**Kick-off: 16 L crop-spraying hexacopter, petrol-electric**

The regional plant-protection service is tendering for crop-spraying drones. Its crews treat small and steep fields where tractors can't go, and they have petrol in the field but no mains. We will offer a six-rotor petrol-electric sprayer and plan for 100 a year. The tender is marked mainly on price, so build cost must stay below €16,000.

What the crews need:

- 16 L of liquid, put out in anything from six to eight minutes, over a swath of at least 4 m. The filler must take their 65 mm filling hose.
- 6 kW of continuous electrical supply at 58 V, the voltage of their test benches.
- At least 25 minutes in the air on one fuelling in normal spray work.
- Total thrust of at least 1.6 times the loaded weight, for gusts on slopes.
- Dry mass of at most 42 kg, so that two people can lift it.
- Transport in a trailer bay 1.85 m square and 0.9 m high. One person must be able to stow it without tools in five minutes.
- Loaded landings on hard tracks at up to 0.3 m/s.
- Work at 0 to 40 °C in dust and drifting pesticide, with a daily rinse.
- On the ground, one action must stop the engine and all the rotors.

We have a general workshop for metal and plastics, with sawing, machining, sheet work, welding, wiring and assembly. Regular suppliers cover castings, forgings, extrusions, composites, every common kind of plastic moulding, printing, springs, circuit boards, heat treatment and coating.

Please come back with a layout, the main sizes, a process for each piece, and an honest list of what falls short.

**Design reasoning**

## What a full tank asks of the rotors

I allow 36.8 kg dry. With 16 kg of liquid and 3 L of petrol (2.2 kg) the aircraft weighs 55 kg, or 540 N. Each rotor is sized for 166 N, so six give 996 N, 1.84 times the weight.

An 860 mm propeller sweeps 0.58 m². At 90 N its ideal hover power is 90^1.5 / √(2 × 1.225 × 0.58) = 0.72 kW. I assume a figure of merit of 0.68.

| Per rotor | Speed | Torque needed | Motor gives |
|---|---|---|---|
| Loaded hover, 90 N | 3,000 rpm | 3.4 N m | 3.8 N m rated |
| Full thrust, 166 N | 4,100 rpm | 6.1 N m | 7.5 N m peak |

The motors drive directly, without gears. Two sealed 6001 bearings guide each shaft. The lower one takes the 166 N of thrust, against a static rating of over 2 kN.

## Six kilowatts for a 7.5 kW hover

With motor and controller losses a loaded hover takes about 130 A at 58 V, and an empty one about 81 A. The generator gives 105 A, so it can't lift a full tank alone. Two 7S packs of 10 Ah in series fill the gap. In an eight-minute load the shortfall falls from 25 A to nothing in about four minutes: 12.5 A × 4/60 h = 0.8 Ah. The rest of the load charges it back.

Full thrust decides the pack size. It takes about 306 A, of which the packs give 201 A. At 35 C, 5 Ah would give only 175 A; 10 Ah gives 350 A.

## Where the heavy things hang, and how the arms stow

| Choice | Option | Result |
|---|---|---|
| Generator | On top of the hub | Fits under 0.9 m, but takes the clear sky from satellite receiver and compass |
| | **Under the hub, above the tank** | Chosen; the hub's top stays free |
| Arm fold | Down | The arm's end reaches 782 mm from the pin, and the pin is 660 mm up: it hits the ground |
| | Up | 660 + 782 = 1,442 mm high: too tall |
| | Detachable | Leads and hoses to part on every trip |
| | **Sideways at the root** | Chosen: 1.67 m across, 784 mm high |

Motors stand 950 mm from the centre, which leaves 90 mm between propeller tips. The bay would allow about 1,040 mm, but I keep 90 mm a side for hands.

Four leaning legs carry the heavy things below the hub: generator on rubber dampers, then a deck with battery and fuel, then the spray tank. The liquid's centre lies 15 mm ahead of the hub's, and I estimate the loaded aircraft's at 13 mm behind it. Emptying the tank then moves the balance back by 16 × 28 / 39 = 11 mm, which the rear rotors must take up.

## A fold that doesn't carry the flight load

At full thrust the joint sees 166 N × 0.706 m = 117 N m. Taken on the 20 mm bush of the 6 mm fold pin, that is a couple of at least 5.9 kN. So the pin only guides. An M48 x 3 union nut pulls the socket's face onto the root, and thread and lip carry the moment. Whether a hand-tightened nut has the preload to keep the faces shut at 117 N m has still to be worked out. Six turns by hand free it. A sprung latch holds the arm both open and folded while the nut is loose.

The arm is 40 x 1 mm aluminium tube. Where it leaves the socket's spigot the stress is 166 × 618 / 1,166 mm³ = 88 MPa. Carbon of the same size would save about 95 g an arm. The mass target doesn't need that, so cost decides for aluminium.

## Blades that fold and pull

A blade pulls about 4 kN at 4,100 rpm. Its eye has 235 mm² of net section, so 17 MPa. The neck is the harder place: I estimate 66 MPa, still to be tested; fatigue and creep of moist PA6-GF30 at 40 °C have to be worked out first. Wave washers give each blade 200 N mm of friction; a trailer ride must show that a folded one stays put.

## Materials and processes at 100 a year

| Pieces | Material | Process, and what it asks of the shape |
|---|---|---|
| Hub, tank and propeller plates, lids, carriers, radiator clamps | 6061-T6 | Laser-cut; flat |
| Deck, brackets, shields | 5052-H32 | Laser-cut and bent; 3 mm inside radius |
| Roots, sockets, union nuts, motor bodies | 6061-T6 | Turned and milled; thread reliefs |
| Motor mounts, leg sockets and clamps, propeller hubs | 6061-T6 | Milled; inside corners rounded for the cutter |
| Hub posts, bearing covers, rod holders | 6061-T6 | Turned from bar |
| Latches, motor shafts | Stainless 420 | Turned, hardened |
| Latch springs | Stainless 304 | Coiled |
| Skid pads | Foam | Cut from tube |
| Distribution board | FR4 | Etched in heavy copper, soldered, varnished |
| Arms, legs, skids, rods | 6061-T6 tube | Sawn; all but the rods drilled in jigs |
| Tube clamp's lower half | 6061-T6 | Sawn from an extruded section |
| Ten tees, three kinds | PA12 | Sintered; at most 400 of a kind a year, too few for moulds |
| Blades | PA6-GF30 | Injection-moulded; 600 of each hand, drafted and cored eye |
| Canopy | ASA | Vacuum-formed; walls lean 4° |
| Tanks | HDPE | Rotation-moulded; 3 mm walls, large radii |

The lower hub plate is 3 mm and the top one 2 mm, because the lower one also bends between legs and arms.

The skids are 25 mm tube with a 2.5 mm wall. A loaded landing at 0.3 m/s on two corners, with no lift left and the foam's 7 mm taken as an even spring, gives 55 × 0.3² / 0.007 + 2 × 540 = 1,790 N, or 0.89 kN a corner. It acts 155 mm outside the leg, a moment of 138 N m. The legs' 1.2 mm wall would see 272 MPa there, and 6061-T6 can yield from 240 MPa. The 2.5 mm wall sees 153 MPa, and 229 MPa at 1.5 times that load. It costs 0.3 kg.

Generator set, battery packs, motor windings and magnets, controllers, pumps, nozzles, radar, radiators and avionics are bought.

## Leads and hoses across the fold

Power and signal leads, and in four arms the spray hose, run inside the arm, in a loose coil that gives the 40 mm the fold draws out. Coolant hoses to the two rear arms hang in loops below. One 25 mm² pair brings the joined sources up one front leg to a distribution board in the hub.

Four drop rods with twin nozzles hang under the front and side motors, the outer two 1.9 m apart. Their tips spray about 0.3 m below the arms.

## Building and opening it

The hub is built first, then turned on its back. Generator, legs, deck and tank follow, then skids, arms, board, avionics and canopy. Propellers go on last. The board (170 mm across flats) lifts out through a 186 mm opening in the top plate. The fold pin is pressed in, so an arm is changed together with its root, which eight M4 screws hold.

## Check against the memo

| Target | Verdict |
|---|---|
| 16 L in 6 to 8 min | Met on nozzle ratings: 1.5 to 3 L/min, 5.3 to 10.7 min |
| 4 m swath | To be tested |
| 65 mm filling hose | Met: 78 mm clear |
| 6 kW at 58 V | Not shown: the generator is rated 6 kW at 57 V. Continuous output at 58 V is to be tested, and the radiators' cooling at 40 °C worked out |
| 25 min on one fuelling | To be tested; at an assumed 0.6 kg/kWh, 2.2 kg lasts 37 min at 6 kW |
| Thrust 1.6 times weight | Not yet shown: 1.84 by calculation at 15 °C, but 1.84 × 288/313 = 1.69 at 40 °C and the same speed, too close while the 166 N are unproved; to be proved on a stand |
| 42 kg dry | Met on the mass estimate: 36.8 kg; to be weighed |
| 1.85 m square, 0.9 m high | Met: 1.67 m, 784 mm |
| Stowed in 5 min without tools | No tools needed; time to be tested |
| Landing at 0.3 m/s | To be tested; the foam has 7 mm of stroke before the skids' end plugs touch. Legs, leg sockets and tees still need their own sum, also for both corners on one skid |
| Dust, pesticide, rinsing, 0 to 40 °C | To be tested; bearings are sealed and the board is varnished, but the hub is open, so its plugs and modules need seals or covers before release |
| One action stops all | To be tested. The button that shorts the ignition and opens the rotors' safety input sits under the hub, inside the ring of propellers, and separate radio commands would take two actions. So one push switch on the radio's handset, guarded by a raised collar, cuts the ignition and stops all six rotors together: one action, from outside the ring. The flight controller ignores it only while the radar reads more than 1 m and the aircraft leans less than 40°, so that it works on the ground even when the aircraft has tipped over. Both the link and this lock-out have to be tested |
| €16,000 | Not costed; served by aluminium tube, laser-cut plates, and formed and rotation-moulded shells. Parts and hours must be added up before we bid |

Weak spots; where I name no remedy they stay open, and the buyer has yet to say whether the crews can work with them:

- Holding still with a full tank empties the packs in 10 Ah / 25 A = 24 minutes. The flight controller lands the aircraft by itself when 5 Ah are left, after 12 minutes; it may cut a job short. Should the engine stop as well, a loaded hover takes 130 A and 5 Ah last 2.3 minutes, of which I allow one for the descent. The controller goes by the packs' voltage, and which voltage stands for 5 Ah has to be measured.
- The main plug is rated 250 A, and 350 A for 30 s, so full thrust is for seconds only. The flight controller must enforce that; no such limit is in the model yet.
- There is no contactor. Pulling the main plug is the isolation, and it sits inside the ring of propellers. Isolating while they turn would take a contactor worked from outside.
- Each arm folds past its neighbour's place, so all six must first be swung about 60°.
- The tank holds nearly 22 L to the brim, so crews can overfill it. The flight controller refuses to start the rotors while the level sensor reads more than 17 L. With 17 L the thrust is still 996 / 549 = 1.81 times the weight at 15 °C, and 1.67 times at 40 °C. The litre over the rated fill is for the sensor's error on slopes, still to be measured.
- The latch needs grease, renewed with that of the nut's thread.

The handset's switch, the landing on 5 Ah, the time limit on full thrust and the filling limit have no shape in the model that follows. Their tests hold up its release.

design.py (build123d, millimetres) builds the pieces and their assembly, and ends with product, the parts list, where each made piece names the folder of its shop programs. Its other words: bodies: what moves as one, the first standing still; joins: how the copies of a body hold; joints: a tree, each at 0 in the pose drawn; stops: copies that meet at the end of a range; couples: gears, screws, belts and cables; springs: their two ends; cables: drawn only; order: each copy with the way it comes from, and how far; show: about six seconds of the product at work; carries: the load of its use; yearly: how many are made in a year; spec: the ratings, loads, sizes and flows of such a product; drives: what moves each axis; tools: tool points with their payload; balances: it walks, flies, swims or balances. Part 1 of 4:

FILE: design.py
"""Six-rotor petrol-electric crop sprayer, 16 L. The nose points to -y; the skids stand on z = 0."""

import functools
import math

from build123d import *


# ---------------------------------------------------------------- layout
MOTOR_RADIUS = 950
ARM_Z = 660
ARM_ANGLES = (0, 60, 120, 180, 240, 300)
PROP_ANGLES = (-69, -38, 171, -63, -28, -53)  # arms 1, 3 and 5 turn anticlockwise
SPRAY_ARMS = (0, 3, 4, 5)
COOLER_ARMS = (1, 2)
CLEAR = {3: 3.4, 4: 4.5, 5: 5.5, 6: 6.6}
PITCH = {3: 0.5, 4: 0.7, 5: 0.8, 6: 1, 8: 1.25}
LEAD_IN = 0.5
MILL_ROUND = 3.5  # inside corners of milled outlines
LOCATING_HOLE = 4.1  # in a tube, for the tip of the M4 screw that places and clocks a clamp
CLINCH_HOLE = 5.4  # self-clinching nut M4

# ---------------------------------------------------------------- hub
HUB_GAP = 50
PLATE_T = 2
LOWER_PLATE_T = 3  # it is bent between the leg sockets and the arm roots
PLATE_APOTHEM, PLATE_CORNER = 192, 12
HUB_FLOOR, HUB_ROOF = ARM_Z - HUB_GAP / 2, ARM_Z + HUB_GAP / 2
HUB_UNDER, HUB_TOP = HUB_FLOOR - LOWER_PLATE_T, HUB_ROOF + PLATE_T
FACET_ANGLES = (30, 90, 150, 210, 330)
POST_D, POST_RADIUS, POST_THREAD = 12, 184, 10
HOSE_WAY = 182  # radius of the hose's hole under each spraying arm's root
MAIN_X, MAIN_WAY_Y, TERMINAL_Y = 14, -110, -74  # the main leads come up in front of the flywheel, plus on the right
TERMINAL, TERMINAL_THREADS, LUG_T, LUG_BARREL = (16, 16, 14), (8, 6), 3, (12, 20)  # plus M8, minus M6: the lugs can't be swapped
SERVICE_WAYS = ((-120, 36), (-120, -36))
LEAD_GROMMET, SERVICE_GROMMET = (12, 16, 19), (10.5, 22, 25)  # bore, hole in the sheet, flanges
TOP_OPENING_APOTHEM = 93  # the board lifts out through it
STANDOFF_D, STANDOFF_L = 4.2, 8
BOARD_APOTHEM, BOARD_T, BOARD_CORNER, BOARD_HOLE = 85, 3, 6, 3.2
BOARD_SCREW_RADIUS, BOARD_SCREW_ANGLES = 80, (30, 150, 210, 330)
BOARD_Z = HUB_UNDER + STANDOFF_L
BOARD_SOCKET, ARM_PLUG_L, PLUG_NOSE = (17, 22, 11), 13, (8, 18, 7)  # XT90 (2+2)
PLUG_FACE, PLUG_PIN, PLUG_PIN_HOLE = 90, (79.5, 5.5), 4.8
MAIN_PAD_HOLE = 7.5
AUX_RADIUS, AUX_ANGLES = 50, {"CAN hub": 105, "radar": 130, "engine controller": 157, "spray pump": 225, "power module": 315}
AVIONICS_PLATE, AVIONICS_PITCH, AVIONICS_T = (138, 178), (124, 164), 2
AVIONICS_Z = HUB_ROOF + STANDOFF_L
FLIGHT_CONTROLLER, CAN_HUB, RADIO, POWER_MODULE = (72, 48, 16), (50, 62, 14), (54, 68, 20), (54, 38, 14)
CAN_HUB_AT, RADIO_AT, POWER_MODULE_AT, GNSS_AT, GNSS_SIZE = (-122, 0), (122, 0), (0, -132), (0, 140), (62, 16)
GNSS_STAND = 26  # lifts the compass away from the arms' leads
HEADLIGHT, HEADLIGHT_Y, LENS_D, LENS_X, LENS_Z, HEADLIGHT_SCREW_X = (100, 34, 36), -183, 30, 32, 19, 36

# ---------------------------------------------------------------- canopy
CANOPY_Z, CANOPY_APOTHEM, CANOPY_DRAFT, CANOPY_WALL, CANOPY_ROUND = 634, 200, 4, 2, 8
CANOPY_TOP, CANOPY_NOSE, CANOPY_TAIL, CANOPY_SIDE = 118, 73, 104, 64  # heights over the rim
CANOPY_CROWN = (125, -20, 120)  # half width, front and rear of the flat crown
TAIL_SCOOP = (120, 7)  # radius and depth of the hollow between the tail's two ridges
SIDE_DENT = (148, 42, 44, 2.5)  # x, y, length and depth of the recess in each shoulder
ARM_NOTCH = (66, 56)
FLARE, FLARE_ANGLES = (25, 55, 30), (30, 150, 210, 330)  # the side skirts rise toward the arms: from, over, by
LIGHT_NOTCH = (104, 39)
CANOPY_SCREW_Z, CANOPY_HOLE = ARM_Z - CANOPY_Z, 4
CUSHION_D, CUSHION_T = 10, 7  # squeezed to 6.2 against its post

# ---------------------------------------------------------------- arm root, fold and lock
ROOT_FACE, ROOT_L, ROOT_W = 222, 62, 50
ROOT_SCREWS, ROOT_SCREW_Y, ROOT_THREAD = (-54, -21), 20.5, 10  # from the root's face
ROOT_WINDOW, ROOT_WINDOW_X, ROOT_WINDOW_ROUND = (50, 32), -32, 6.5
ROOT_HOLLOW_D, ROOT_HOLLOW_X = 24, -42
NOSE_D, NOSE_L, NOSE_FOOT, NOSE_RELIEF, NOSE_CHAMFER, EAR_ROUND = 48, 22, 1, (5, 44), 2, 12
NOSE_THREAD_END = NOSE_FOOT + NOSE_RELIEF[0]
PIN_D, PIN_L, PIN_BACK, PIN_OFF, PIN_SPOT_D = 6, 30, 12, 13, 9  # upright: the arms fold sideways, all the same way round
BUSH_D, BUSH_L, BUSH_PLAY = 8, 20, 0.08
PRESS, GLUE_GAP = 0.03, 0.1
BEARING_PRESS = 0.025  # the aluminium seat grips the ring up to 94 C; retaining compound holds it beyond that
FORK_PLAY, FORK_END, FORK_ROUND, FORK_ROOF, FORK_LEAD, TONGUE_R, TONGUE_OFF = 0.2, -3, 4.5, 8.5, 1, 8, 1
FORK_W = BUSH_L + FORK_PLAY
STOP_LUG, STOP_SADDLE = (9, 40, 30), 27  # thickness, reach and height; where the sleeve's saddle begins
FOLD_ANGLE = 90
# A sprung bolt in the root drops into the tongue when the arm is open and when it is folded.
# It is fitted with waterproof PTFE grease, renewed whenever the sleeve's thread is greased
LATCH_BORE, LATCH_PLAY, LATCH_L, LATCH_TIP, LATCH_HOLE, LATCH_TRAVEL, LATCH_WALL = 8, 0.15, 21, (6, 5), 6.2, 4.5, 3
LATCH_POCKET, LATCH_GRIP_X, LATCH_GRIP_DROP, LATCH_NOTCH_D = (5.5, 12), -5.75, 32, 12
LATCH_CONE = 0.8  # the hardened tip runs into the shank on a cone that begins so far ahead of the shoulder
LATCH_SPRING = (0.5, 5, 12, 23)  # wire, outside, active coils, free length: 3 N latched, 5.5 N drawn back
WAY, WAY_ROUND, WAY_OFF = (17, 28), 6.5, 5.5  # the arm plug passes through it
SPLIT = ROOT_FACE + NOSE_L
SOCKET_L, SPIGOT_L, SOCKET_BORE, SOCKET_FLOOR, SHOULDER_D, SHOULDER_L = 40, 48, 30, 6, 44.3, 28
LOCK_PITCH, LOCK_ENGAGED, LOCK_TURNS = 3, 5, 6  # M48 x 3, greased: turns on the thread, and turns until the arm is free
LOCK_RING, LOCK_GROOVE = (41, 2), (22.3, 2.7)  # an O-ring, squeezed 12 % on the last turn, keeps the sleeve from shaking loose
SLEEVE_D, SLEEVE_LIP, SLEEVE_PLAY, SLEEVE_WAIST = 54, 5, 0.2, (30, 6, 1)
SLEEVE_THREAD, SLEEVE_RELIEF, SLEEVE_RAMP = 19, (34, 48.5), 2
FLUTES, FLUTE_D, FLUTE_DEPTH, FLUTE_L = 12, 8, 1, 22
SLEEVE_START = SPLIT - LOCK_PITCH * LOCK_ENGAGED
SLEEVE_L = SPLIT + SHOULDER_L + SLEEVE_LIP - SLEEVE_START
TUBE_D, TUBE_WALL = 40, 1
TUBE_START, TUBE_END = SPLIT + SOCKET_L, MOTOR_RADIUS + 42
TUBE_SCREW = SLEEVE_START + SLEEVE_L + LOCK_PITCH * LOCK_TURNS + 3.5  # its heads keep the sleeve captive
HOSE_HOLE, HOSE_HOLE_D = 872, 16
WIRE_HOLE_X, WIRE_HOLE_D = 21, 26  # from the motor's axis; the arm plug passes through it
MOUNT_LOCATOR_X = -40  # from the motor's axis

# ---------------------------------------------------------------- motor mount (from where arm and motor axes cross)
CASE_X, CASE_W, CASE_Z, CASE_WALL, CASE_ROUND = (-92, 42), 60, (22, 54), 2, 8
SADDLE_X, SADDLE_W, CLAMP_GAP = (-56, 42), 48, 1
CLAMP_SCREWS, MOUNT_SCREW_Y, LUG_R, CLAMP_THREAD = (-47, 33), 25.5, 4, 10
MOTOR_SCREW_X, PILLAR_R, LID_SCREW = 18, 5, (-85, 23)
CAP_WALL, CAP_FLANGE, KEEL_W, KEEL_DROP, KEY_HOLE_D = 3, 5, 16, 30, 5
LID_T, LID_HOLE, LID_THREAD = 2, 40, 8
ESC, ESC_X, ESC_BLOCK = (82, 38, 13), -37, (12, 28, 9)
PHASE_PLUG, PHASE_PIN, PHASE_PITCH = (7, 12), (5.5, 8), 8
LAMP_D, LAMP_L, LAMP_SPIGOT, LAMP_EAR = 44, 22, 6, (25, 4.5, 5)  # the bezel's three ears: place, radius, thickness

# ---------------------------------------------------------------- motor (from the underside of its base)
MOTOR_Z = CASE_Z[1] + LID_T
MOTOR_D = 104
BASE_T, BASE_FOOT_D, BASE_RIM, BASE_BOSS = 7.5, 78, 2.5, 7
COVER_THREAD, COVER_PITCH, COVER_D, COVER_L, COVER_FLOOR = 34, 1, 39, 13, 1.5  # M34 x 1
VENT_D, VENT_RADIUS = 20, 33
RIM_VENTS, RIM_VENT_D, RIM_VENT_RADIUS = 24, 5, 47
SHAFT_D, BEARING_D, BEARING_W, BEARING_SHOULDER = 12, 28, 8, 24  # 6001, sealed, with C3 clearance for the press
STATOR_SEAT_D, STATOR_SHOULDER_D, STATOR_Z, STATOR_D, STATOR_H, STATOR_SLOTS = 36, 42, 11, 96, 16, 24  # 9616
TOWER_H, BOND_GAP = 30, 0.04
DOWEL_D, DOWEL_L, DOWEL_AT = 3, 16, (23.5, 45)  # pressed in flush from below, it clocks the stator, which is bonded like the magnet ring: radius and angle
RING_Z, RING_H, RING_BORE, MAGNETS, MAGNET_BORE = 9, 21, 100.6, 28, 97
BELL_Z, BELL_SPIGOT, BELL_RIM, BELL_T, BELL_CROWN_D, SHIM_T = RING_Z + RING_H, 2.5, 4, 8, 72, 1
BELL_POCKET = (20, 31, 3.5)  # diameter, radius, depth
SHAFT_HEAD, CLIP_D, CLIP_T, CLIP_LAND = (16, 3), 8, 1, 2.5
PROP_Z = BELL_Z + BELL_T

# ---------------------------------------------------------------- propeller, 860 mm x 11 inch
PIVOT_X, PIVOT_D, PIVOT_BORE, PIVOT_HOLE = 34, 14, 6.4, 6.2
HUB_W, HUB_T, HUB_SCREW, PROP_PLATE_T = 36, 8, (11, 11), 3
JAW, BLADE_PLAY, EYE_R, ROOT_REACH, WASHER_D, WASHER_T = 15, 0.3, 18, 19, 35, 0.5
WAVE_WASHER = (22, 14.5, 0.8)  # outside, bore, fitted height: its 100 N give each blade 200 N mm of friction
# The eye is cored between two rims; its 235 mm2 carry the blade's 4 kN at 4,100 rpm
EYE_T, EYE_RIMS, EYE_WEB, EYE_DRAFT, ROOT_T = JAW - 2 * WASHER_T - WAVE_WASHER[2], (11.4, 13.8), 4, 0.1, 5.6
EYE_Z = WASHER_T + EYE_T / 2  # over the hub's seat
BLOCK_HALF = PIVOT_X - EYE_R - 0.2
BLADE_FOLD, TRAILING_EDGE = 90, 0.9
ROOT_RUN_OUT = (31, 28, 1)  # the flat root tapers away into the aerofoil: station, width and thickness of its end
NECK_EDGES = {17: 5, 28: 4, 45: 2}  # station and thickness of the trailing edge in the neck, which carries the blade's pull
# from the pivot: station, leading edge, trailing edge, thickness, pitch angle, rise
BLADE_ROWS = ((17, 17, -17, 4.8, 0, 0), (28, 16.5, -17, 5.4, 2, 0), (45, 18, -25, 5.4, 12, 0), (64, 23, -39, 5.2, 19, 0), (90, 27, -49, 5, 20, 0),
              (125, 27, -48, 5, 16, 1), (175, 25, -43, 4.6, 12, 2), (235, 22, -37, 4.2, 10, 3), (295, 19, -31, 3.6, 8, 4), (350, 16, -26, 3, 7, 5),
              (378, 12, -24, 2.6, 6, 6), (396, 0, -23, 2, 6, 6))

# ---------------------------------------------------------------- drop rods (from the keel of the clamp cap)
HOLDER_D, HOLDER_FLANGE, HOLDER_SCREW_X, HOLDER_NECK_D, HOLDER_L, HOLDER_BORE = 40, 4, 15, 21, 64, 5
HOLDER_PORT, PORT_SEAT, PORT_SEAT_D, PORT_PAST = 36, 8.5, 12, 3
ROD_D, ROD_WALL, ROD_L, ROD_SEAT = 16, 1, 146, 20
NOZZLE_TOP = HOLDER_L + ROD_L - 2 * ROD_SEAT
VALVE_DROP, SWIVEL_DROP, NOZZLE_DROP, NOZZLE_X, NOZZLE_SPLAY = 28, 64, 84, 17, 30

# ---------------------------------------------------------------- undercarriage
SKID_X, SKID_Z, SKID_L, SKID_WALL = 324, 24, 630, 2.5  # the wall stands 1.5 times a loaded landing on two corners
LEG_D, LEG_WALL, LEG_Y, LEG_LEAN, LEG_FOOT = 25, 1.2, 85, 19, 15
CROSS_D, CROSS_WALL, CROSS_Y = 20, 1, 118
TEE_WALL, TEE_PLAY, TEE_REACH, TEE_BOLT_AT, TEE_HOLE = 4, 0.3, 46, 32, 4.2
LEVEL_BOLT_AT, LEVEL_BOLT_END = 24, 31  # the cross tee's bolt lies level beside its branch, clear of the ground
FOAM_D, FOAM_BORE, FOAM_L = 2 * SKID_Z, LEG_D - 1, 150
COLLAR_H, COLLAR_R, COLLAR_EAR, COLLAR_EAR_W, COLLAR_SLIT, COLLAR_PAD, COLLAR_PAD_R = 16, 19.5, 30, 16, 2, 25, 7
COLLAR_PLAY = 0.05  # before the pinch screw is tightened
SOCKET_H, SOCKET_R, SOCKET_EAR = 28, 21.5, 33
SOCKET_PADS = ((-26, -8), (-15, 21), (13, 20))  # on the back and one jaw, so that the other jaw is free to close on the leg
WING_Z, DECK_Z, DAMPER_Z = 230, 366, 535  # tops of the tank plates, the deck and the engine clamps
SHEET_T, BEND_R = 3, 3
TANK_PLATE_X, TANK_PLATE_L, TANK_PLATE_T = (164, 234), 206, 3
DECK_HALF, DECK_CORNER = (190, 108), 8
DECK_FLANGE = (232, 60, 80)  # where it rises, half its width, its height
GEAR_HOLES, GEAR_FOOT = ((28, 22), (-24, 71)), 6  # along and up each flange of the deck; thickness under the screws' heads

# ---------------------------------------------------------------- generator set (from the carriers' underside)
DAMPER_X, DAMPER_Y, DAMPER_D, DAMPER_H = 110, 95, 20, 20
ENGINE_Z = DAMPER_Z + DAMPER_H
CARRIER_T, CARRIER_EYE, CARRIER_INNER, CARRIER_SCREWS = 6, 11, 61, ((64, 52), (84, 26))
FLYWHEEL_D, FLYWHEEL_Z = 140, (14, 46)
CYLINDER_Z, FILTER_D, FILTER_Y, FILTER_Z = -48, 140, (-105, -150), -46
SILENCER_D, SILENCER_X, SILENCER_Y, SILENCER_Z = 60, (-100, 168), 152, -28
TAIL_PIPE = (22, 30, 175)  # diameter, length and bearing: it blows out to the left, between two arms
GUARD_W, GUARD_Y, GUARD_DROP, GUARD_WING = 240, (87, 112), 26, (93, 76, 23)  # the wings' x, front edge and height
THROTTLE_AT, THROTTLE_ANGLE = (-46, -80, FILTER_Z), 80
ENGINE_INLET, ENGINE_OUTLET = (122, -42, -66), (-100, 52, CYLINDER_Z - 22)
COUPLING_AT, COUPLING_L, COUPLING_DROP, COUPLING_Y, HOSE_D = 497, 36, 29, 8, 13
HOSE_TIES, TIE_W, TIE_T = (405, 445), 4.8, 1.2
BATTERY_PLUG, BATTERY_PLUG_AT = (60, 36, 18), (-104, -89)
MAIN_FUSE, MAIN_FUSE_AT = (50, 112, 34), (180, 0)
SOURCE_PLUG_L, SOURCE_NOSE = 22, (12, 30, 10)
MAIN_LEAD_D, LEAD_PAIR, LEAD_CLIPS, LEAD_CLIP_REACH = 10, 5.5, (478, 552), 33
RADIATOR, RADIATOR_AT, RADIATOR_DROP, RADIATOR_TANK = (176, 110, 52), 720, 30, 22
RADIATOR_CLAMPS, RADIATOR_CLAMP_T, RADIATOR_SCREW_Y, RADIATOR_FOOT = (-58, 42), 6, 48, 6
HEADER_AT, HEADER_D, HEADER_H, HEADER_EAR = (177, -181, 590), 38, 84, (25, (58, 76))
HEADER_FLANGE_Y, HEADER_FOOT_SCREW = -157, (174, -56)
CONTROL_BOX, CONTROL_BOX_Y, CONTROL_BOX_PLUGS = (104, 96, 36), 52, (-16, -42)
STOP_BUTTON_AT = (-82, 92, 24)  # on top of the engine controller
BATTERY, BATTERY_Y, STRAP_X, STRAP_W, STRAP_T = (168, 64, 56), 33, 48, 20, 1.2
FUEL_PUMP_AT, FUEL_PUMP_PITCH = (-128, 30), 50

# ---------------------------------------------------------------- tanks
TANK_WALL, TANK_ROUND, TANK_BLEND = 3, 14, 4
# The spray tank takes nearly 22 L to the brim; its rated fill of 16 L stands just under z = 300.
# cores of the spray tank, which grow by TANK_ROUND: height, half width, front, rear, corner
TANK_WINGS = ((246, 180, -126, 140, 14), (344, 146, -112, 112, 14))
TANK_FUNNEL = ((270, 144, -112, 126, 22), (222, 144, -112, 126, 22), (156, 122, -98, 96, 30), (108, 70, -66, 62, 26), (92, 30, -42, 16, 12))
# front, height and half width of the nose's core
TANK_NOSE = ((-62, 112, 36), (-196, 206, 42), (-250, 300, 40), (-250, 346, 40), (-90, 340, 62), (-90, 220, 84))
# rear, height and half width of the core of the keel that runs down the tank's back
TANK_KEEL = ((70, 102, 36), (101, 151, 44), (131, 219, 52), (131, 256, 52), (40, 256, 52), (20, 120, 30))
NECK_Y, NECK_D, NECK_Z, NECK_MOUTH = -204, 110, 374, 84
NECK_H, NECK_PITCH, CAP_DEPTH = 26, 4, 22  # the threaded necks are spin-welded into the tanks
SUMP_Y, SUMP_D, SUMP_Z = -14, 68, 58
STEM_D, STEM_HOLE, STEM_SQUEEZE, STEM_LIP = 16, 22, 1, 1.5  # outlet and level sensor sit in rubber grommets
INSERT_D, INSERT_FLANGE, INSERT_FLANGE_D = 10, 2, 16
WING_SCREW = (172, 70)
PUMP_ALONG, PUMP_SCREWS = 36, (62, 40)
SPARE_INSERTS = (68, 40)
METER_AT, SENSOR_AT = (-108, -14), (-96, 34)
PROBE_D, PROBE_L, PROBE_X = 12, 28, -19  # the level sensor's pressure probe lies on the sump's floor
RADAR_SCREW_X, RADAR_FLANGE, RADAR_SHELF, RADAR_W, RADAR_Y, RADAR_Z, RADAR_PITCH = 30, 44, 250, 110, 200, 246, 70
FUEL_TANK, FUEL_AT, FUEL_ROUND, FUEL_SCREWS = (164, 140, 154), (0, 229, 324), 16, (96, 60)  # 3 L
FUEL_NECK_Y, FUEL_NECK_D, FUEL_MOUTH = 26, 54, 44
FUEL_BARB_Y, FUEL_BARB_Z, FUEL_BARB_L = -30, (26, 70), 18  # feed and return, in the tank's left side
SHIELD_W, SHIELD_T, SHIELD_DROP, SHIELD_GAP, SHIELD_SCREWS = 164, 1.5, 76, 7, (40, 64)  # from the tank's top
SHIELD_ROOF, SHIELD_SCREEN = 48, (100, 52)  # depth over the tank; width and height of the screen before the filler
CRADLE_W, CRADLE_Y, CRADLE_SCREWS = 130, (84, 150, 272), (50, 96)

UP, DOWN = (0, 0, 1), (0, 0, -1)
BASE = (Align.CENTER, Align.CENTER, Align.MIN)
HANG = (Align.CENTER, Align.CENTER, Align.MAX)
SIDES = (1, -1)


# ================================================================ helpers
def sin(angle):
    return math.sin(math.radians(angle))


def cos(angle):
    return math.cos(math.radians(angle))


def tan(angle):
    return math.tan(math.radians(angle))


def polar(radius, angle, across=0):
    return radius * cos(angle) - across * sin(angle), radius * sin(angle) + across * cos(angle)


def four(x, y):
    return [(a * x, b * y) for a in SIDES for b in SIDES]


def facing(point, way):
    return Plane(origin=point, z_dir=way).location


def leg_x(z):
    """Where a leg's axis lies at the height z."""
    return SKID_X - (z - SKID_Z) * tan(LEG_LEAN)


def turned(points):
    """A solid of revolution about z through (radius, z) points."""
    with BuildPart() as body:
        with BuildSketch(Plane.XZ):
            Polygon(*points, align=None)
        revolve(axis=Axis.Z)
    return body.part


def rod(start, end, d):
    start, end = Vector(start), Vector(end)
    return Solid.make_cylinder(d / 2, (end - start).length, Plane(origin=start, z_dir=end - start))


def mouth(d):
    """The lead-in of a hole that runs down from z = 0."""
    return turned([(0, 0), (d / 2 + LEAD_IN, 0), (d / 2, -LEAD_IN), (0, -LEAD_IN)])


def block(size, radius, at=(0, 0, 0)):
    """A box that stands on its origin, with round upright edges."""
    with BuildPart() as body:
        with BuildSketch(Plane(origin=at)):
            RectangleRounded(size[0], size[1], radius)
        extrude(amount=size[2])
    return body.part


def capsule(radius, length):
    """Along z, with its round ends' centres that far apart."""
    with BuildPart() as body:
        with BuildSketch(Plane.XZ):
            SlotCenterToCenter(length, 2 * radius, rotation=90)
            split(bisect_by=Plane.YZ)
        revolve(axis=Axis.Z)
    return body.part


def ring(outside, bore, length):
    with BuildPart() as body:
        with BuildSketch():
            Circle(outside / 2)
            Circle(bore / 2, mode=Mode.SUBTRACT)
        extrude(amount=length)
    return body.part


def bent_strip(points, thickness, width, plane=Plane.XZ):
    """Sheet along a middle line with bends of BEND_R, width to both sides of the plane."""
    with BuildPart() as strip:
        with BuildSketch(plane):
            with BuildLine() as middle:
                FilletPolyline(*points, radius=BEND_R + thickness / 2)
            trace(middle.line, line_width=thickness)
        extrude(amount=width / 2, both=True)
    return strip.part


def creases(solid):
    """The edges at which faces meet at an angle."""
    sides = {}
    for face in solid.faces():
        for edge in face.edges():
            sides.setdefault(edge, []).append(face)
    return [e for e, faces in sides.items() if len(faces) == 2 and e.length > 0.001 and faces[0].normal_at(e @ 0.5).get_angle(faces[1].normal_at(e @ 0.5)) > 3]


def rounded_hull(points, radius):
    """The convex body on these points, grown by the radius."""
    with BuildPart() as body:
        ConvexPolyhedron(points)
        offset(amount=radius, kind=Kind.ARC)
    return body.part


# ================================================================ standard parts
SCREW_HEADS = {"ISO4762": {3: (5.5, 3), 4: (7, 4), 5: (8.5, 5), 6: (10, 6)}, "ISO7380": {3: (5.7, 1.65), 4: (7.6, 2.2), 6: (10.5, 3.3), 8: (14, 4.4)}}


@functools.cache
def make_screw(standard, d, length):
    head, high = SCREW_HEADS[standard][d]
    r = head / 2
    crown = [(r, high * 0.9), (r * 0.9, high)] if standard == "ISO4762" else [(r, high * 0.2), (r * 0.8, high * 0.65), (r * 0.5, high)]
    tip = (0.38 * d, 0.12 * d)
    with BuildPart() as screw:
        add(turned([(0, -length), (tip[0], -length), (d / 2, tip[1] - length), (d / 2, 0), (r, 0), *crown, (0, high)]))
        with BuildSketch(Plane.XY.offset(high)):
            RegularPolygon(0.36 * d, 6)
        extrude(amount=-0.55 * high, mode=Mode.SUBTRACT)
    return screw.part


def make_lock_nut(d):
    flats, hexagon, high = {4: (7, 3.2, 5), 6: (10, 5.2, 7)}[d]
    with BuildPart() as nut:
        with BuildSketch():
            RegularPolygon(flats / 2, 6, major_radius=False)
        extrude(amount=hexagon)
        Cylinder(0.46 * flats, high, align=BASE)
        Cylinder(d / 2, high, align=BASE, mode=Mode.SUBTRACT)
    return nut.part


def make_clinch_nut():
    shank = CLINCH_HOLE / 2
    return turned([(2, -0.9), (shank, -0.9), (shank, 0), (3.95, 0), (3.95, 2), (2, 2)])


def make_dowel(d, length):
    r, lead = d / 2, d / 10
    return turned([(0, 0), (r - lead, 0), (r, lead), (r, length - lead), (r - lead, length), (0, length)])


def make_o_ring(bore, cord):
    with BuildPart() as seal:
        Torus((bore + cord) / 2, cord / 2)
    return seal.part


def make_clip():
    with BuildPart() as clip:
        with BuildSketch():
            Circle(8)
            Circle(CLIP_D / 2, mode=Mode.SUBTRACT)
            Rectangle(12, 0.85 * CLIP_D, align=(Align.MIN, Align.CENTER), mode=Mode.SUBTRACT)
        extrude(amount=CLIP_T)
    return clip.part


def make_grommet(bore, hole, flange, sheet):
    """From the underside of the sheet that it sits in."""
    b, h, f, t = bore / 2, hole / 2, flange / 2, sheet
    return turned([(b, -1.5), (h, -1.5), (f, -0.5), (f, 0), (h, 0), (h, t), (f, t), (f, t + 0.5), (h, t + 1.5), (b, t + 1.5)])


def make_tank_grommet():
    """From the tank's outside; a bead holds it behind the wall."""
    b, h, t = (STEM_D - STEM_SQUEEZE) / 2, STEM_HOLE / 2, TANK_WALL + 0.2
    return turned([(b, -t - 3), (h - 1, -t - 3), (h + 0.6, -t - 0.5), (h + 0.6, -t), (h, -t), (h, 0), (h + 2, 0), (h + 2, STEM_LIP), (b, STEM_LIP)])


def make_tank_insert():
    """Spin-weld boss with a closed-end M4 insert: no liquid gets past the screw."""
    r, f = INSERT_D / 2, INSERT_FLANGE_D / 2
    return turned([(0, -9), (r - LEAD_IN, -9), (r, LEAD_IN - 9), (r, 0), (f, 0), (f, INSERT_FLANGE), (2, INSERT_FLANGE), (2, -7), (0, -7)])


# ================================================================ hub
ROOT_HOLES = [polar(ROOT_FACE + x, a, s * ROOT_SCREW_Y) for a in ARM_ANGLES for x in ROOT_SCREWS for s in SIDES]
POST_HOLES = [polar(POST_RADIUS, a) for a in FACET_ANGLES]
BOARD_HOLES = [polar(BOARD_SCREW_RADIUS, a) for a in BOARD_SCREW_ANGLES]
AVIONICS_HOLES = four(AVIONICS_PITCH[0] / 2, AVIONICS_PITCH[1] / 2)
LEGS = [(s, y) for s in SIDES for y in (-LEG_Y, LEG_Y)]
SOCKET_Z = HUB_UNDER - SOCKET_H / 2
SOCKET_HOLES = [(s * (leg_x(SOCKET_Z) + dx), y + s * dy) for s, y in LEGS for dx, dy in SOCKET_PADS]
HEADLIGHT_HOLES = [(s * HEADLIGHT_SCREW_X, HEADLIGHT_Y + 6) for s in SIDES]
TERMINALS = [(s * MAIN_X, TERMINAL_Y) for s in SIDES]
SERVICE_HOLES = [*SERVICE_WAYS, *[(s * MAIN_X, MAIN_WAY_Y) for s in SIDES], *[polar(HOSE_WAY, ARM_ANGLES[k]) for k in SPRAY_ARMS]]
LATCH_WAY = (LATCH_GRIP_X - LATCH_TRAVEL / 2, -PIN_OFF)
MANIFOLD_Y, MANIFOLD_SCREW_X = -152, 36
MANIFOLD_HOLES = [(s * MANIFOLD_SCREW_X, MANIFOLD_Y) for s in SIDES]


def hub_outline():
    with BuildSketch() as plate:
        RegularPolygon(PLATE_APOTHEM, 6, major_radius=False)
        fillet(plate.vertices(), PLATE_CORNER)
        with Locations(*ROOT_HOLES, *POST_HOLES):
            Circle(CLEAR[4] / 2, mode=Mode.SUBTRACT)
    return plate.sketch


def make_lower_plate():
    with BuildPart() as plate:
        with BuildSketch():
            add(hub_outline())
            with Locations(*HEADLIGHT_HOLES, *MANIFOLD_HOLES, HEADER_FOOT_SCREW):
                Circle(CLEAR[4] / 2, mode=Mode.SUBTRACT)
            with Locations(*SOCKET_HOLES):
                Circle(CLEAR[5] / 2, mode=Mode.SUBTRACT)
            with Locations(*BOARD_HOLES):
                Circle(STANDOFF_D / 2, mode=Mode.SUBTRACT)
            with Locations(*[polar(ROOT_FACE + LATCH_WAY[0], a, LATCH_WAY[1]) for a in ARM_ANGLES]):
                Circle(LATCH_NOTCH_D / 2, mode=Mode.SUBTRACT)
            with Locations(*SERVICE_HOLES):
                Circle(SERVICE_GROMMET[1] / 2, mode=Mode.SUBTRACT)
        extrude(amount=LOWER_PLATE_T)
    return plate.part


def make_top_plate():
    with BuildPart() as plate:
        with BuildSketch():
            add(hub_outline())
            with BuildSketch(mode=Mode.SUBTRACT) as opening:
                RegularPolygon(TOP_OPENING_APOTHEM, 6, major_radius=False, rotation=30)
                fillet(opening.vertices(), PLATE_CORNER)
            with Locations(*AVIONICS_HOLES):
                Circle(STANDOFF_D / 2, mode=Mode.SUBTRACT)
        extrude(amount=PLATE_T)
    return plate.part


POST_CROSS_WAY = (cos(CANOPY_DRAFT), 0, sin(CANOPY_DRAFT))
CANOPY_SCREW_RADIUS = CANOPY_APOTHEM - CANOPY_SCREW_Z * tan(CANOPY_DRAFT)
POST_CROSS_Z = HUB_GAP / 2 - (CANOPY_SCREW_RADIUS - POST_RADIUS) * tan(CANOPY_DRAFT)


def post_outside():
    r = POST_D / 2
    return [(r - LEAD_IN, HUB_GAP), (r, HUB_GAP - LEAD_IN), (r, LEAD_IN), (r - LEAD_IN, 0)]


def make_hub_post():
    """Spacer between the hub plates; the canopy's screw goes into its cross hole"""
    with BuildPart() as post:
        add(turned([(0, HUB_GAP), *post_outside(), (0, 0)]))
        with Locations(facing((0, 0, HUB_GAP), UP), facing((0, 0, 0), DOWN)):
            Hole(2, POST_THREAD)
        with Locations(facing((0, 0, POST_CROSS_Z), POST_CROSS_WAY)):
            Cylinder(1.5, 2 * POST_D, mode=Mode.SUBTRACT)
    return post.part


def board_outline():
    with BuildSketch() as outline:
        RegularPolygon(BOARD_APOTHEM, 6, major_radius=False, rotation=30)
        fillet(outline.vertices(), BOARD_CORNER)
        with Locations(*BOARD_HOLES):
            Circle(BOARD_HOLE / 2, mode=Mode.SUBTRACT)
    return outline.sketch


def make_distribution_board():
    with BuildPart() as board:
        with BuildSketch():
            add(board_outline())
            with Locations(*[polar(PLUG_PIN[0], a, s * PLUG_PIN[1]) for a in ARM_ANGLES for s in SIDES]):
                Circle(PLUG_PIN_HOLE / 2, mode=Mode.SUBTRACT)
            with Locations(*TERMINALS):
                Circle(MAIN_PAD_HOLE / 2, mode=Mode.SUBTRACT)
        extrude(amount=BOARD_T)
    return board.part


def make_board_socket():
    """From the face that its plug meets; the bevel is the key."""
    with BuildPart() as socket:
        Box(*BOARD_SOCKET, align=(Align.MAX, Align.CENTER, Align.CENTER))
        chamfer(socket.edges().filter_by(Axis.X).group_by(Axis.Y)[-1], 2.5)
        Box(*PLUG_NOSE, align=(Align.MAX, Align.CENTER, Align.CENTER), mode=Mode.SUBTRACT)
    return socket.part


def make_arm_plug():
    with BuildPart() as plug:
        Box(ARM_PLUG_L, *BOARD_SOCKET[1:], align=(Align.MIN, Align.CENTER, Align.CENTER))
        chamfer(plug.edges().filter_by(Axis.X).group_by(Axis.Y)[-1], 2.5)
        Box(*PLUG_NOSE, align=(Align.MAX, Align.CENTER, Align.CENTER))
    return plug.part


def make_terminal(thread):
    """A tapped block whose pin is soldered through the board."""
    with BuildPart() as terminal:
        add(block(TERMINAL, 2))
        Cylinder(MAIN_PAD_HOLE / 2 - 0.1, BOARD_T + 1, align=HANG)
        with Locations((0, 0, TERMINAL[2])):
            Hole(thread / 2, TERMINAL[2] - 2)
    return terminal.part


def make_lug(thread):
    """Angled cable lug, from the underside of its eye; the sleeved barrel points down."""
    reach, wide = TERMINAL_Y - MAIN_WAY_Y, TERMINAL[0]
    with BuildPart() as lug:
        with BuildSketch():
            with Locations((0, -reach / 2)):
                SlotCenterToCenter(reach, wide, rotation=90)
            Circle(thread / 2 + 0.2, mode=Mode.SUBTRACT)
        extrude(amount=LUG_T)
        with Locations((0, -reach, 0)):
            Cylinder(LUG_BARREL[0] / 2, LUG_BARREL[1], align=HANG)
    return lug.part


def make_avionics_plate():
    with BuildPart() as plate:
        with BuildSketch():
            RectangleRounded(*AVIONICS_PLATE, 7)
            with Locations(*AVIONICS_HOLES):
                Circle(CLEAR[3] / 2, mode=Mode.SUBTRACT)
            with Locations((0, 53), (0, -53)):
                RectangleRounded(96, 46, 12, mode=Mode.SUBTRACT)
        extrude(amount=AVIONICS_T)
    return plate.part


def make_module(size, fan=False):
    """A cased electronics module with a row of sockets at each end."""
    with BuildPart() as case:
        add(block(size, 4))
        chamfer(case.edges().group_by(Axis.Z)[-1], 1.5)
        with Locations(*[(s * size[0] / 2, y, size[2] / 2) for s in SIDES for y in (-size[1] / 4, size[1] / 4)]):
            Box(3, 10, 5, mode=Mode.SUBTRACT)
        if fan:
            with Locations((0, 0, size[2] - 4)):
                add(ring(36, 14, 4), mode=Mode.SUBTRACT)
    return case.part


def make_satellite_receiver():
    with BuildPart() as puck:
        with Locations((0, 0, GNSS_STAND)):
            Cylinder(GNSS_SIZE[0] / 2, GNSS_SIZE[1], align=BASE)
        fillet(puck.edges().sort_by(Axis.Z)[-1], 7)
        Cylinder(6, GNSS_STAND, align=BASE)
        Cylinder(22, 3, align=BASE)
    return puck.part


def make_headlight():
    with BuildPart() as lamp:
        with BuildSketch(Plane.XZ):
            RectangleRounded(HEADLIGHT[0], HEADLIGHT[2], 6, align=(Align.CENTER, Align.MIN))
        extrude(amount=HEADLIGHT[1] / 2, both=True)
        with Locations(*[facing((s * LENS_X, -HEADLIGHT[1] / 2, LENS_Z), (0, -1, 0)) for s in SIDES]):
            Hole(LENS_D / 2, 3)
        with Locations(*[facing((x, y - HEADLIGHT_Y, 0), DOWN) for x, y in HEADLIGHT_HOLES]):
            Hole(2, 10)
    return lamp.part


def make_headlight_lens():
    with BuildPart() as lens:
        Cylinder(LENS_D / 2, 7, align=BASE)
        fillet(lens.edges().sort_by(Axis.Z)[-1], 3.5)
    return lens.part


def canopy_body(inset, below=0):
    """The faceted canopy, inset from its outside and carried on below its rim."""
    half, front, rear = CANOPY_CROWN
    lean = CANOPY_DRAFT
    corner = CANOPY_APOTHEM / cos(30)
    walls = [Plane(origin=(*polar(CANOPY_APOTHEM, a), 0), z_dir=(*polar(cos(lean), a), sin(lean))) for a in range(30, 360, 60)]
    roofs = [Plane(origin=(0, 0, CANOPY_TOP)),
             Plane(origin=(0, front, CANOPY_TOP), z_dir=(0, CANOPY_NOSE - CANOPY_TOP, CANOPY_APOTHEM + front)),
             Plane(origin=(0, rear, CANOPY_TOP), z_dir=(0, CANOPY_TOP - CANOPY_TAIL, CANOPY_APOTHEM - rear))]
    roofs += [Plane(origin=(s * half, 0, CANOPY_TOP), z_dir=(s * (CANOPY_TOP - CANOPY_SIDE), 0, corner - half)) for s in SIDES]
    with BuildPart() as body:
        with Locations((0, 0, -below)):
            Box(3 * corner, 3 * corner, 2 * CANOPY_TOP, align=BASE)
        for plane in walls + roofs:
            split(bisect_by=plane.offset(-inset), keep=Keep.BOTTOM)
        fillet([e for e in body.edges() if e.center().Z > 1 - below], CANOPY_ROUND - inset)
        radius, deep = TAIL_SCOOP
        fall = Vector(0, CANOPY_APOTHEM - rear, CANOPY_TAIL - CANOPY_TOP)
        brow = Vector(0, rear, CANOPY_TOP) + roofs[2].z_dir * (radius - deep)
        add(rod(brow - fall * 1.5, brow + fall * 1.5, 2 * (radius + inset)), mode=Mode.SUBTRACT)
        x, y, length, deep = SIDE_DENT
        for s, shoulder in zip(SIDES, roofs[3:]):
            middle = Vector(s * x, y, CANOPY_TOP - (CANOPY_TOP - CANOPY_SIDE) * (x - half) / (corner - half))
            with Locations(Plane(origin=middle + shoulder.z_dir * (CANOPY_ROUND - deep), x_dir=shoulder.z_dir, z_dir=(0, 1, 0)).location):
                add(capsule(CANOPY_ROUND + inset, length), mode=Mode.SUBTRACT)
    return body.part


def make_canopy():
    start, run, rise = FLARE
    with BuildPart() as canopy:
        add(canopy_body(0))
        add(canopy_body(CANOPY_WALL, 1), mode=Mode.SUBTRACT)
        with PolarLocations(CANOPY_APOTHEM + 15, 6):
            Box(50, *ARM_NOTCH, align=BASE, mode=Mode.SUBTRACT)
        with Locations((0, -CANOPY_APOTHEM, 0)):
            Box(LIGHT_NOTCH[0], 20, LIGHT_NOTCH[1], align=BASE, mode=Mode.SUBTRACT)
        for angle in FLARE_ANGLES:
            with BuildSketch(Plane(origin=(*polar(CANOPY_APOTHEM, angle), 0), x_dir=(*polar(0, angle, 1), 0), z_dir=(*polar(1, angle), 0))):
                for s in SIDES:
                    Polygon(*[(s * start, 0), (s * (start + run + 10), 0), (s * (start + run + 10), rise * (1 + 10 / run))][::s], align=None)
            extrude(amount=10, both=True, mode=Mode.SUBTRACT)
        with Locations(*[Rot(0, 0, a) * facing((CANOPY_SCREW_RADIUS, 0, CANOPY_SCREW_Z), POST_CROSS_WAY) for a in FACET_ANGLES]):
            Cylinder(CANOPY_HOLE / 2, 10, mode=Mode.SUBTRACT)
    return canopy.part


def make_manifold():
    """Push-in manifold: one hose in from below, two out to each side."""
    with BuildPart() as manifold:
        add(block((2 * MANIFOLD_SCREW_X + 14, 16, 8), 3, (0, 0, -8)))
        add(block((54, 30, 20), 3, (0, 0, -20)))
        for y in (-8, 8):
            add(rod((-27, y, -12), (27, y, -12), 8), mode=Mode.SUBTRACT)
        add(rod((0, -8, -12), (0, 8, -12), 6), mode=Mode.SUBTRACT)
        add(rod((0, -8, -20), (0, -8, -12), 7.5), mode=Mode.SUBTRACT)
        with Locations(*[(s * MANIFOLD_SCREW_X, 0) for s in SIDES]):
            Hole(2, 8)
    return manifold.part


# ================================================================ arm: x runs out along it
ROOT_TAPS = [(x, s * ROOT_SCREW_Y) for x in ROOT_SCREWS for s in SIDES]
ROOT_PIN = (NOSE_L - PIN_BACK, -PIN_OFF)
FOLDED_AXIS = ROOT_PIN[0] + PIN_OFF
LATCH_FLOOR = -LATCH_L - LATCH_TRAVEL
LATCH_SPRING_L = LATCH_POCKET[1] + LATCH_TRAVEL
LATCH_SEAT = ROOT_PIN[0] - LATCH_TIP[1]  # from the pin's axis to the floors of the tongue's two holes


def ear_outline():
    """The nose seen along the pin: its corner is rounded for the socket to swing round."""
    with BuildSketch() as ears:
        Rectangle(NOSE_L, NOSE_D + 0.2, align=(Align.MIN, Align.CENTER))
        fillet(ears.vertices().group_by(Axis.X)[-1].sort_by(Axis.Y)[0], EAR_ROUND)
    return ears.sketch


def nose_outside():
    r = NOSE_D / 2
    return [(r - NOSE_CHAMFER, NOSE_L), (r, NOSE_L - NOSE_CHAMFER), (r, 0)]


def way_outline():
    with BuildSketch() as opening:
        with Locations((WAY_OFF, 0)):
            RectangleRounded(*WAY, WAY_ROUND)
    return opening.sketch


def root_window():
    """It leaves one corner standing, for the latch."""
    length, wide = ROOT_WINDOW
    corner = (ROOT_WINDOW_X - length / 2, wide / 2)
    with BuildSketch() as window:
        with Locations(corner):
            RectangleRounded(length, wide / 2 + PIN_OFF - LATCH_BORE / 2 - LATCH_WALL, ROOT_WINDOW_ROUND, align=(Align.MIN, Align.MAX))
            RectangleRounded(LATCH_FLOOR - LATCH_WALL - corner[0], wide, ROOT_WINDOW_ROUND, align=(Align.MIN, Align.MAX))
    return window.sketch


FORK_LEAD_Y = FORK_ROOF - PIN_OFF - FORK_LEAD


def make_arm_root():
    """From the face that its threaded nose stands on. The nose is the fork of the fold; the folded arm's sleeve lies in the saddle of the lug.
    The pin is pressed in until the punch lands on the spot face."""
    with BuildPart() as root:
        with Locations(Plane.YZ.location):
            add(turned([(0, NOSE_L), *nose_outside(), (0, 0)]))
        with Locations(Plane.YZ.offset(NOSE_FOOT).location):
            add(ring(NOSE_D + 2, NOSE_RELIEF[1], NOSE_RELIEF[0]), mode=Mode.SUBTRACT)
        extrude(ear_outline(), amount=NOSE_D, both=True, mode=Mode.INTERSECT)
        Box(ROOT_L, ROOT_W, HUB_GAP, align=(Align.MAX, Align.CENTER, Align.CENTER))
        Box(*STOP_LUG, align=(Align.MAX, Align.MAX, Align.CENTER))
        add(rod((FOLDED_AXIS, -STOP_SADDLE, 0), (FOLDED_AXIS, -STOP_LUG[1], 0), SLEEVE_D), mode=Mode.SUBTRACT)
        add(rod((ROOT_HOLLOW_X, -ROOT_W, 0), (ROOT_HOLLOW_X, ROOT_W, 0), ROOT_HOLLOW_D), mode=Mode.SUBTRACT)
        with BuildSketch():
            add(root_window())
            with Locations(ROOT_PIN):
                Circle((PIN_D - PRESS) / 2)
        extrude(amount=HUB_GAP, both=True, mode=Mode.SUBTRACT)
        with Locations((*ROOT_PIN, PIN_L / 2)):
            Cylinder(PIN_SPOT_D / 2, NOSE_D, align=BASE, mode=Mode.SUBTRACT)
            add(mouth(PIN_D - PRESS), mode=Mode.SUBTRACT)
        with BuildSketch(Plane.XZ.offset(PIN_OFF - FORK_ROOF)):
            with Locations((FORK_END, 0)):
                RectangleRounded(2 * NOSE_L, FORK_W, FORK_ROUND, align=(Align.MIN, Align.CENTER))
        extrude(amount=ROOT_W, mode=Mode.SUBTRACT)
        with BuildSketch(Plane.XZ.offset(-FORK_LEAD_Y)):
            with Locations(*[(NOSE_L, s * FORK_W / 2) for s in SIDES]):
                RegularPolygon(FORK_LEAD, 4)
        extrude(amount=NOSE_D / 2, mode=Mode.SUBTRACT)
        with Locations(*[facing((NOSE_L, FORK_LEAD_Y, s * FORK_W / 2), (-1, 0, 0)) for s in SIDES]):
            Cone(FORK_LEAD, 0, FORK_LEAD, align=BASE, mode=Mode.SUBTRACT)
        extrude(Plane.YZ.offset(-ROOT_L) * way_outline(), amount=ROOT_L + NOSE_L, mode=Mode.SUBTRACT)
        add(rod((LATCH_FLOOR, -PIN_OFF, 0), (0, -PIN_OFF, 0), LATCH_BORE), mode=Mode.SUBTRACT)
        add(rod((*LATCH_WAY, -LATCH_BORE / 4), (*LATCH_WAY, -HUB_GAP), LATCH_BORE), mode=Mode.SUBTRACT)
        with Locations(*[facing((x, y, s * HUB_GAP / 2), (0, 0, s)) for x, y in ROOT_TAPS for s in SIDES]):
            Hole(2, ROOT_THREAD)
    return root.part


def latch_outside():
    r, tip, end = (LATCH_BORE - LATCH_PLAY) / 2, LATCH_TIP[0] / 2, LATCH_TIP[1]
    return [(tip - LEAD_IN, end), (tip, end - LEAD_IN), (tip, LATCH_CONE), (r, -LEAD_IN), (r, -LATCH_L)]


def make_fold_latch():
    """Along z from its shoulder. The spring lies in its back; the screw in its cross hole hangs below the hub as a grip"""
    bore, deep = LATCH_POCKET
    with BuildPart() as latch:
        add(turned([(0, LATCH_TIP[1]), *latch_outside(), (bore / 2, -LATCH_L), (bore / 2, deep - LATCH_L), (0, deep - LATCH_L)]))
        add(rod((-LATCH_BORE, 0, LATCH_GRIP_X), (LATCH_BORE, 0, LATCH_GRIP_X), 3), mode=Mode.SUBTRACT)
    return latch.part


def make_latch_spring():
    wire, outside = LATCH_SPRING[:2]
    return ring(outside, outside - 2 * wire, LATCH_SPRING_L)


SPIGOT_D = TUBE_D - 2 * TUBE_WALL - 2 * GLUE_GAP
TONGUE_L = PIN_BACK + TONGUE_R + 1


def socket_outside():
    r, neck, s, end = SHOULDER_D / 2, TUBE_D / 2, SPIGOT_D / 2, SOCKET_L + SPIGOT_L
    return [(s - LEAD_IN, end), (s, end - LEAD_IN), (s, SOCKET_L), (neck, SOCKET_L), (neck, SHOULDER_L), (r - 0.3, SHOULDER_L), (r, SHOULDER_L - 0.3), (r, -TONGUE_L)]


def socket_inside():
    r, end = SOCKET_BORE / 2, SOCKET_L + SPIGOT_L
    return [(r + LEAD_IN, end), (r, end - LEAD_IN), (r, SOCKET_FLOOR)]


def tongue_outline():
    """About the pin."""
    with BuildSketch() as tongue:
        with Locations((0, -TONGUE_OFF)):
            Circle(TONGUE_R)
            Rectangle(PIN_BACK, 2 * TONGUE_R, align=(Align.MIN, Align.CENTER))
    return tongue.sketch


def make_arm_socket():
    """Along z from the split face, the pin along y. Its spigot is bonded and screwed into the tube; the bush is pressed in flush with the tongue."""
    with BuildPart() as socket:
        add(turned([*socket_outside(), (0, -TONGUE_L), (0, SOCKET_FLOOR), *socket_inside()[::-1]]))
        with BuildPart(mode=Mode.INTERSECT):
            Cylinder(NOSE_D, SOCKET_L + SPIGOT_L, align=BASE)
            with BuildSketch(Plane(origin=(PIN_OFF, 0, -PIN_BACK), x_dir=UP, z_dir=(0, -1, 0))):
                add(tongue_outline())
                Circle(BUSH_D / 2, mode=Mode.SUBTRACT)
            extrude(amount=BUSH_L / 2, both=True)
        extrude(Rot(0, 0, 180) * way_outline(), amount=SOCKET_FLOOR + 1, mode=Mode.SUBTRACT)
        with Locations(facing((PIN_OFF, -BUSH_L / 2, -PIN_BACK), (0, -1, 0))):
            add(mouth(BUSH_D), mode=Mode.SUBTRACT)
        with Locations(facing((PIN_OFF, 0, -PIN_BACK - LATCH_SEAT), DOWN), facing((PIN_OFF + LATCH_SEAT, 0, -PIN_BACK), (1, 0, 0))):
            Cylinder(LATCH_HOLE / 2, TONGUE_R, align=BASE, mode=Mode.SUBTRACT)
        add(rod((0, -TUBE_D, TUBE_SCREW - SPLIT), (0, TUBE_D, TUBE_SCREW - SPLIT), 3), mode=Mode.SUBTRACT)
        with Locations((0, 0, LOCK_GROOVE[0])):
            add(ring(NOSE_D + 2, LOCK_RING[0], LOCK_GROOVE[1]), mode=Mode.SUBTRACT)
    return socket.part


def sleeve_outside():
    r = SLEEVE_D / 2
    return [(r - 1.5, SLEEVE_L), (r, SLEEVE_L - 5), (r, LEAD_IN), (r - LEAD_IN, 0)]


def sleeve_inside():
    """From its mouth: thread, relief, a ramp for the O-ring, the land that centres the socket, and the lip."""
    r, land, lip, seat = NOSE_D / 2, (SHOULDER_D + SLEEVE_PLAY) / 2, TUBE_D / 2 + SLEEVE_PLAY, SLEEVE_L - SLEEVE_LIP
    end, relief = SLEEVE_RELIEF[0], SLEEVE_RELIEF[1] / 2
    return [(r + LEAD_IN, 0), (r, LEAD_IN), (r, SLEEVE_THREAD), (relief, SLEEVE_THREAD), (relief, end), (land, end + SLEEVE_RAMP), (land, seat), (lip + 0.3, seat), (lip, seat + 0.3), (lip, SLEEVE_L)]

def make_lock_sleeve():
    """A union nut on the root's nose. Its lip draws the socket's face onto the nose, so that thread and lip carry the arm's moment and the pin none."""
    at, wide, deep = SLEEVE_WAIST
    with BuildPart() as sleeve:
        add(turned(sleeve_outside() + sleeve_inside()))
        with Locations((0, 0, at)):
            add(ring(SLEEVE_D + 2, SLEEVE_D - 2 * deep, wide), mode=Mode.SUBTRACT)
        with PolarLocations((SLEEVE_D + FLUTE_D) / 2 - FLUTE_DEPTH, FLUTES):
            Cylinder(FLUTE_D / 2, FLUTE_L, align=BASE, mode=Mode.SUBTRACT)
    return sleeve.part


def make_arm_tube():
    with BuildPart() as tube:
        with BuildSketch(Plane.YZ):
            Circle(TUBE_D / 2)
            Circle(TUBE_D / 2 - TUBE_WALL, mode=Mode.SUBTRACT)
        extrude(amount=TUBE_END - TUBE_START)
        with Locations((TUBE_SCREW - TUBE_START, 0, 0)):
            Cylinder(CLEAR[3] / 2, TUBE_D + 2, mode=Mode.SUBTRACT)
        with Locations((HOSE_HOLE - TUBE_START, 0, 0)):
            Cylinder(HOSE_HOLE_D / 2, TUBE_D, align=HANG, mode=Mode.SUBTRACT)
        with Locations((MOTOR_RADIUS + WIRE_HOLE_X - TUBE_START, 0, 0)):
            Cylinder(WIRE_HOLE_D / 2, TUBE_D, align=BASE, mode=Mode.SUBTRACT)
        with Locations((MOTOR_RADIUS + MOUNT_LOCATOR_X - TUBE_START, 0, 0)):
            Cylinder(LOCATING_HOLE / 2, TUBE_D, align=HANG, mode=Mode.SUBTRACT)
    return tube.part


CLAMP_HOLES = [(x, s * MOUNT_SCREW_Y) for x in CLAMP_SCREWS for s in SIDES]
MOTOR_HOLES = four(MOTOR_SCREW_X, MOUNT_SCREW_Y)
LID_HOLES = [(LID_SCREW[0], s * LID_SCREW[1]) for s in SIDES]


def case_outline(inset=0):
    with BuildSketch() as outline:
        with Locations((sum(CASE_X) / 2, 0)):
            RectangleRounded(CASE_X[1] - CASE_X[0] - 2 * inset, CASE_W - 2 * inset, CASE_ROUND - inset)
    return outline.sketch


def rounded_hollows(sketch):
    """The figure as an end mill leaves it."""
    with BuildSketch() as milled:
        add(sketch)
        offset(amount=MILL_ROUND)
        offset(amount=-MILL_ROUND)
    return milled.sketch


def saddle_outline():
    with BuildSketch() as saddle:
        with Locations((sum(SADDLE_X) / 2, 0)):
            RectangleRounded(SADDLE_X[1] - SADDLE_X[0], SADDLE_W, 2.5)
        with Locations(*CLAMP_HOLES):
            Circle(LUG_R)
        with Locations(*MOTOR_HOLES):  # room for the motor screws' heads
            Circle(LUG_R, mode=Mode.SUBTRACT)
    return rounded_hollows(saddle.sketch)


def case_room():
    with BuildSketch() as room:
        add(case_outline(CASE_WALL))
        with Locations(*MOTOR_HOLES, *LID_HOLES):
            Circle(PILLAR_R, mode=Mode.SUBTRACT)
        offset(amount=-MILL_ROUND)
        offset(amount=MILL_ROUND)
    return room.sketch


def make_motor_mount():
    """The controller's case, and under it the upper half of the tube clamp."""
    with BuildPart() as mount:
        with BuildSketch(Plane.XY.offset(CLAMP_GAP / 2)):
            add(saddle_outline())
        extrude(amount=CASE_Z[0] - CLAMP_GAP / 2)
        with BuildSketch(Plane.XY.offset(CASE_Z[0])):
            add(case_outline())
        extrude(amount=CASE_Z[1] - CASE_Z[0])
        with BuildSketch(Plane.XY.offset(CASE_Z[0] + CASE_WALL)):
            add(case_room())
        extrude(amount=CASE_Z[1], mode=Mode.SUBTRACT)
        Cylinder(TUBE_D / 2, 200, rotation=(0, 90, 0), mode=Mode.SUBTRACT)
        with Locations((WIRE_HOLE_X, 0, 0)):
            Cylinder(WIRE_HOLE_D / 2, CASE_Z[1], align=BASE, mode=Mode.SUBTRACT)
        with Locations(*[(x, y, CASE_Z[0]) for x, y in MOTOR_HOLES]):
            Cylinder(CLEAR[4] / 2, CASE_Z[1], align=BASE, mode=Mode.SUBTRACT)
        with Locations(*[(x, y, CLAMP_GAP / 2) for x, y in CLAMP_HOLES]):
            Cylinder(2, CLAMP_THREAD, align=BASE, mode=Mode.SUBTRACT)
        with Locations(*[(x, y, CASE_Z[1]) for x, y in LID_HOLES]):
            Hole(1.5, LID_THREAD)
    return mount.part


def cap_section():
    with BuildSketch() as section:
        Circle(TUBE_D / 2 + CAP_WALL)
        with Locations((0, -CLAMP_GAP / 2)):
            Rectangle(CASE_W, CAP_FLANGE, align=(Align.CENTER, Align.MAX))
        Rectangle(KEEL_W, KEEL_DROP, align=(Align.CENTER, Align.MAX))
        with Locations((0, -CLAMP_GAP / 2)):
            Rectangle(2 * CASE_W, CASE_W, align=(Align.CENTER, Align.MIN), mode=Mode.SUBTRACT)
        Circle(TUBE_D / 2, mode=Mode.SUBTRACT)
        fillet(section.vertices().group_by(Axis.Y)[0], 2)
    return section.sketch


CAP_SEAT = CLAMP_GAP / 2 + CAP_FLANGE
HOLDER_HOLES = [(s * HOLDER_SCREW_X, 0) for s in SIDES]
KEEL_HOLES = [*HOLDER_HOLES, (MOUNT_LOCATOR_X, 0)]


def make_clamp_cap():
    """The lower half of the tube clamp, an extruded section. Its keel takes the drop rod and the screw that sets the motor upright; a key reaches the motor's screws through its flanges."""
    with BuildPart() as cap:
        with BuildSketch(Plane.YZ.offset(SADDLE_X[0])):
            add(cap_section())
        extrude(amount=SADDLE_X[1] - SADDLE_X[0])
        with Locations(*CLAMP_HOLES):
            Hole(CLEAR[4] / 2, CAP_SEAT)
        with Locations(*[(x, y, -CAP_SEAT) for x, y in CLAMP_HOLES]):
            Cylinder(LUG_R, KEEL_DROP, align=HANG, mode=Mode.SUBTRACT)
        with Locations(*MOTOR_HOLES):
            Hole(KEY_HOLE_D / 2, KEEL_DROP)
        with Locations(*KEEL_HOLES):
            Hole(2, KEEL_DROP)
    return cap.part


def make_mount_lid():
    with BuildPart() as lid:
        with BuildSketch():
            add(case_outline())
            Circle(LID_HOLE / 2, mode=Mode.SUBTRACT)
            with Locations((-VENT_RADIUS, 0)):
                Circle(LEAD_GROMMET[1] / 2, mode=Mode.SUBTRACT)
            with Locations(*MOTOR_HOLES):
                Circle(CLEAR[4] / 2, mode=Mode.SUBTRACT)
            with Locations(*LID_HOLES):
                Circle(CLEAR[3] / 2, mode=Mode.SUBTRACT)
        extrude(amount=LID_T)
    return lid.part


ESC_TOP = CASE_Z[0] + CASE_WALL + ESC[2]
PHASE_SEATS = [facing((ESC_X - ESC[0] / 2 + ESC_BLOCK[0], k * PHASE_PITCH, ESC_TOP + ESC_BLOCK[2] / 2), (1, 0, 0)) for k in (-1, 0, 1)]


def make_motor_controller():
    """In the mount's coordinates. The block on its inner end holds the three phase sockets."""
    with BuildPart() as controller:
        add(block(ESC, 3, (ESC_X, 0, ESC_TOP - ESC[2])))
        add(block(ESC_BLOCK, 1, (ESC_X - (ESC[0] - ESC_BLOCK[0]) / 2, 0, ESC_TOP)))
        with Locations(*PHASE_SEATS):
            Cylinder(PHASE_PIN[0] / 2, PHASE_PIN[1], align=HANG, mode=Mode.SUBTRACT)
    return controller.part


def make_phase_plug():
    with BuildPart() as plug:
        Cylinder(PHASE_PLUG[0] / 2, PHASE_PLUG[1], align=BASE)
        Cylinder(PHASE_PIN[0] / 2, PHASE_PIN[1], align=HANG)
        chamfer(plug.edges().sort_by(Axis.Z)[0], LEAD_IN)
    return plug.part
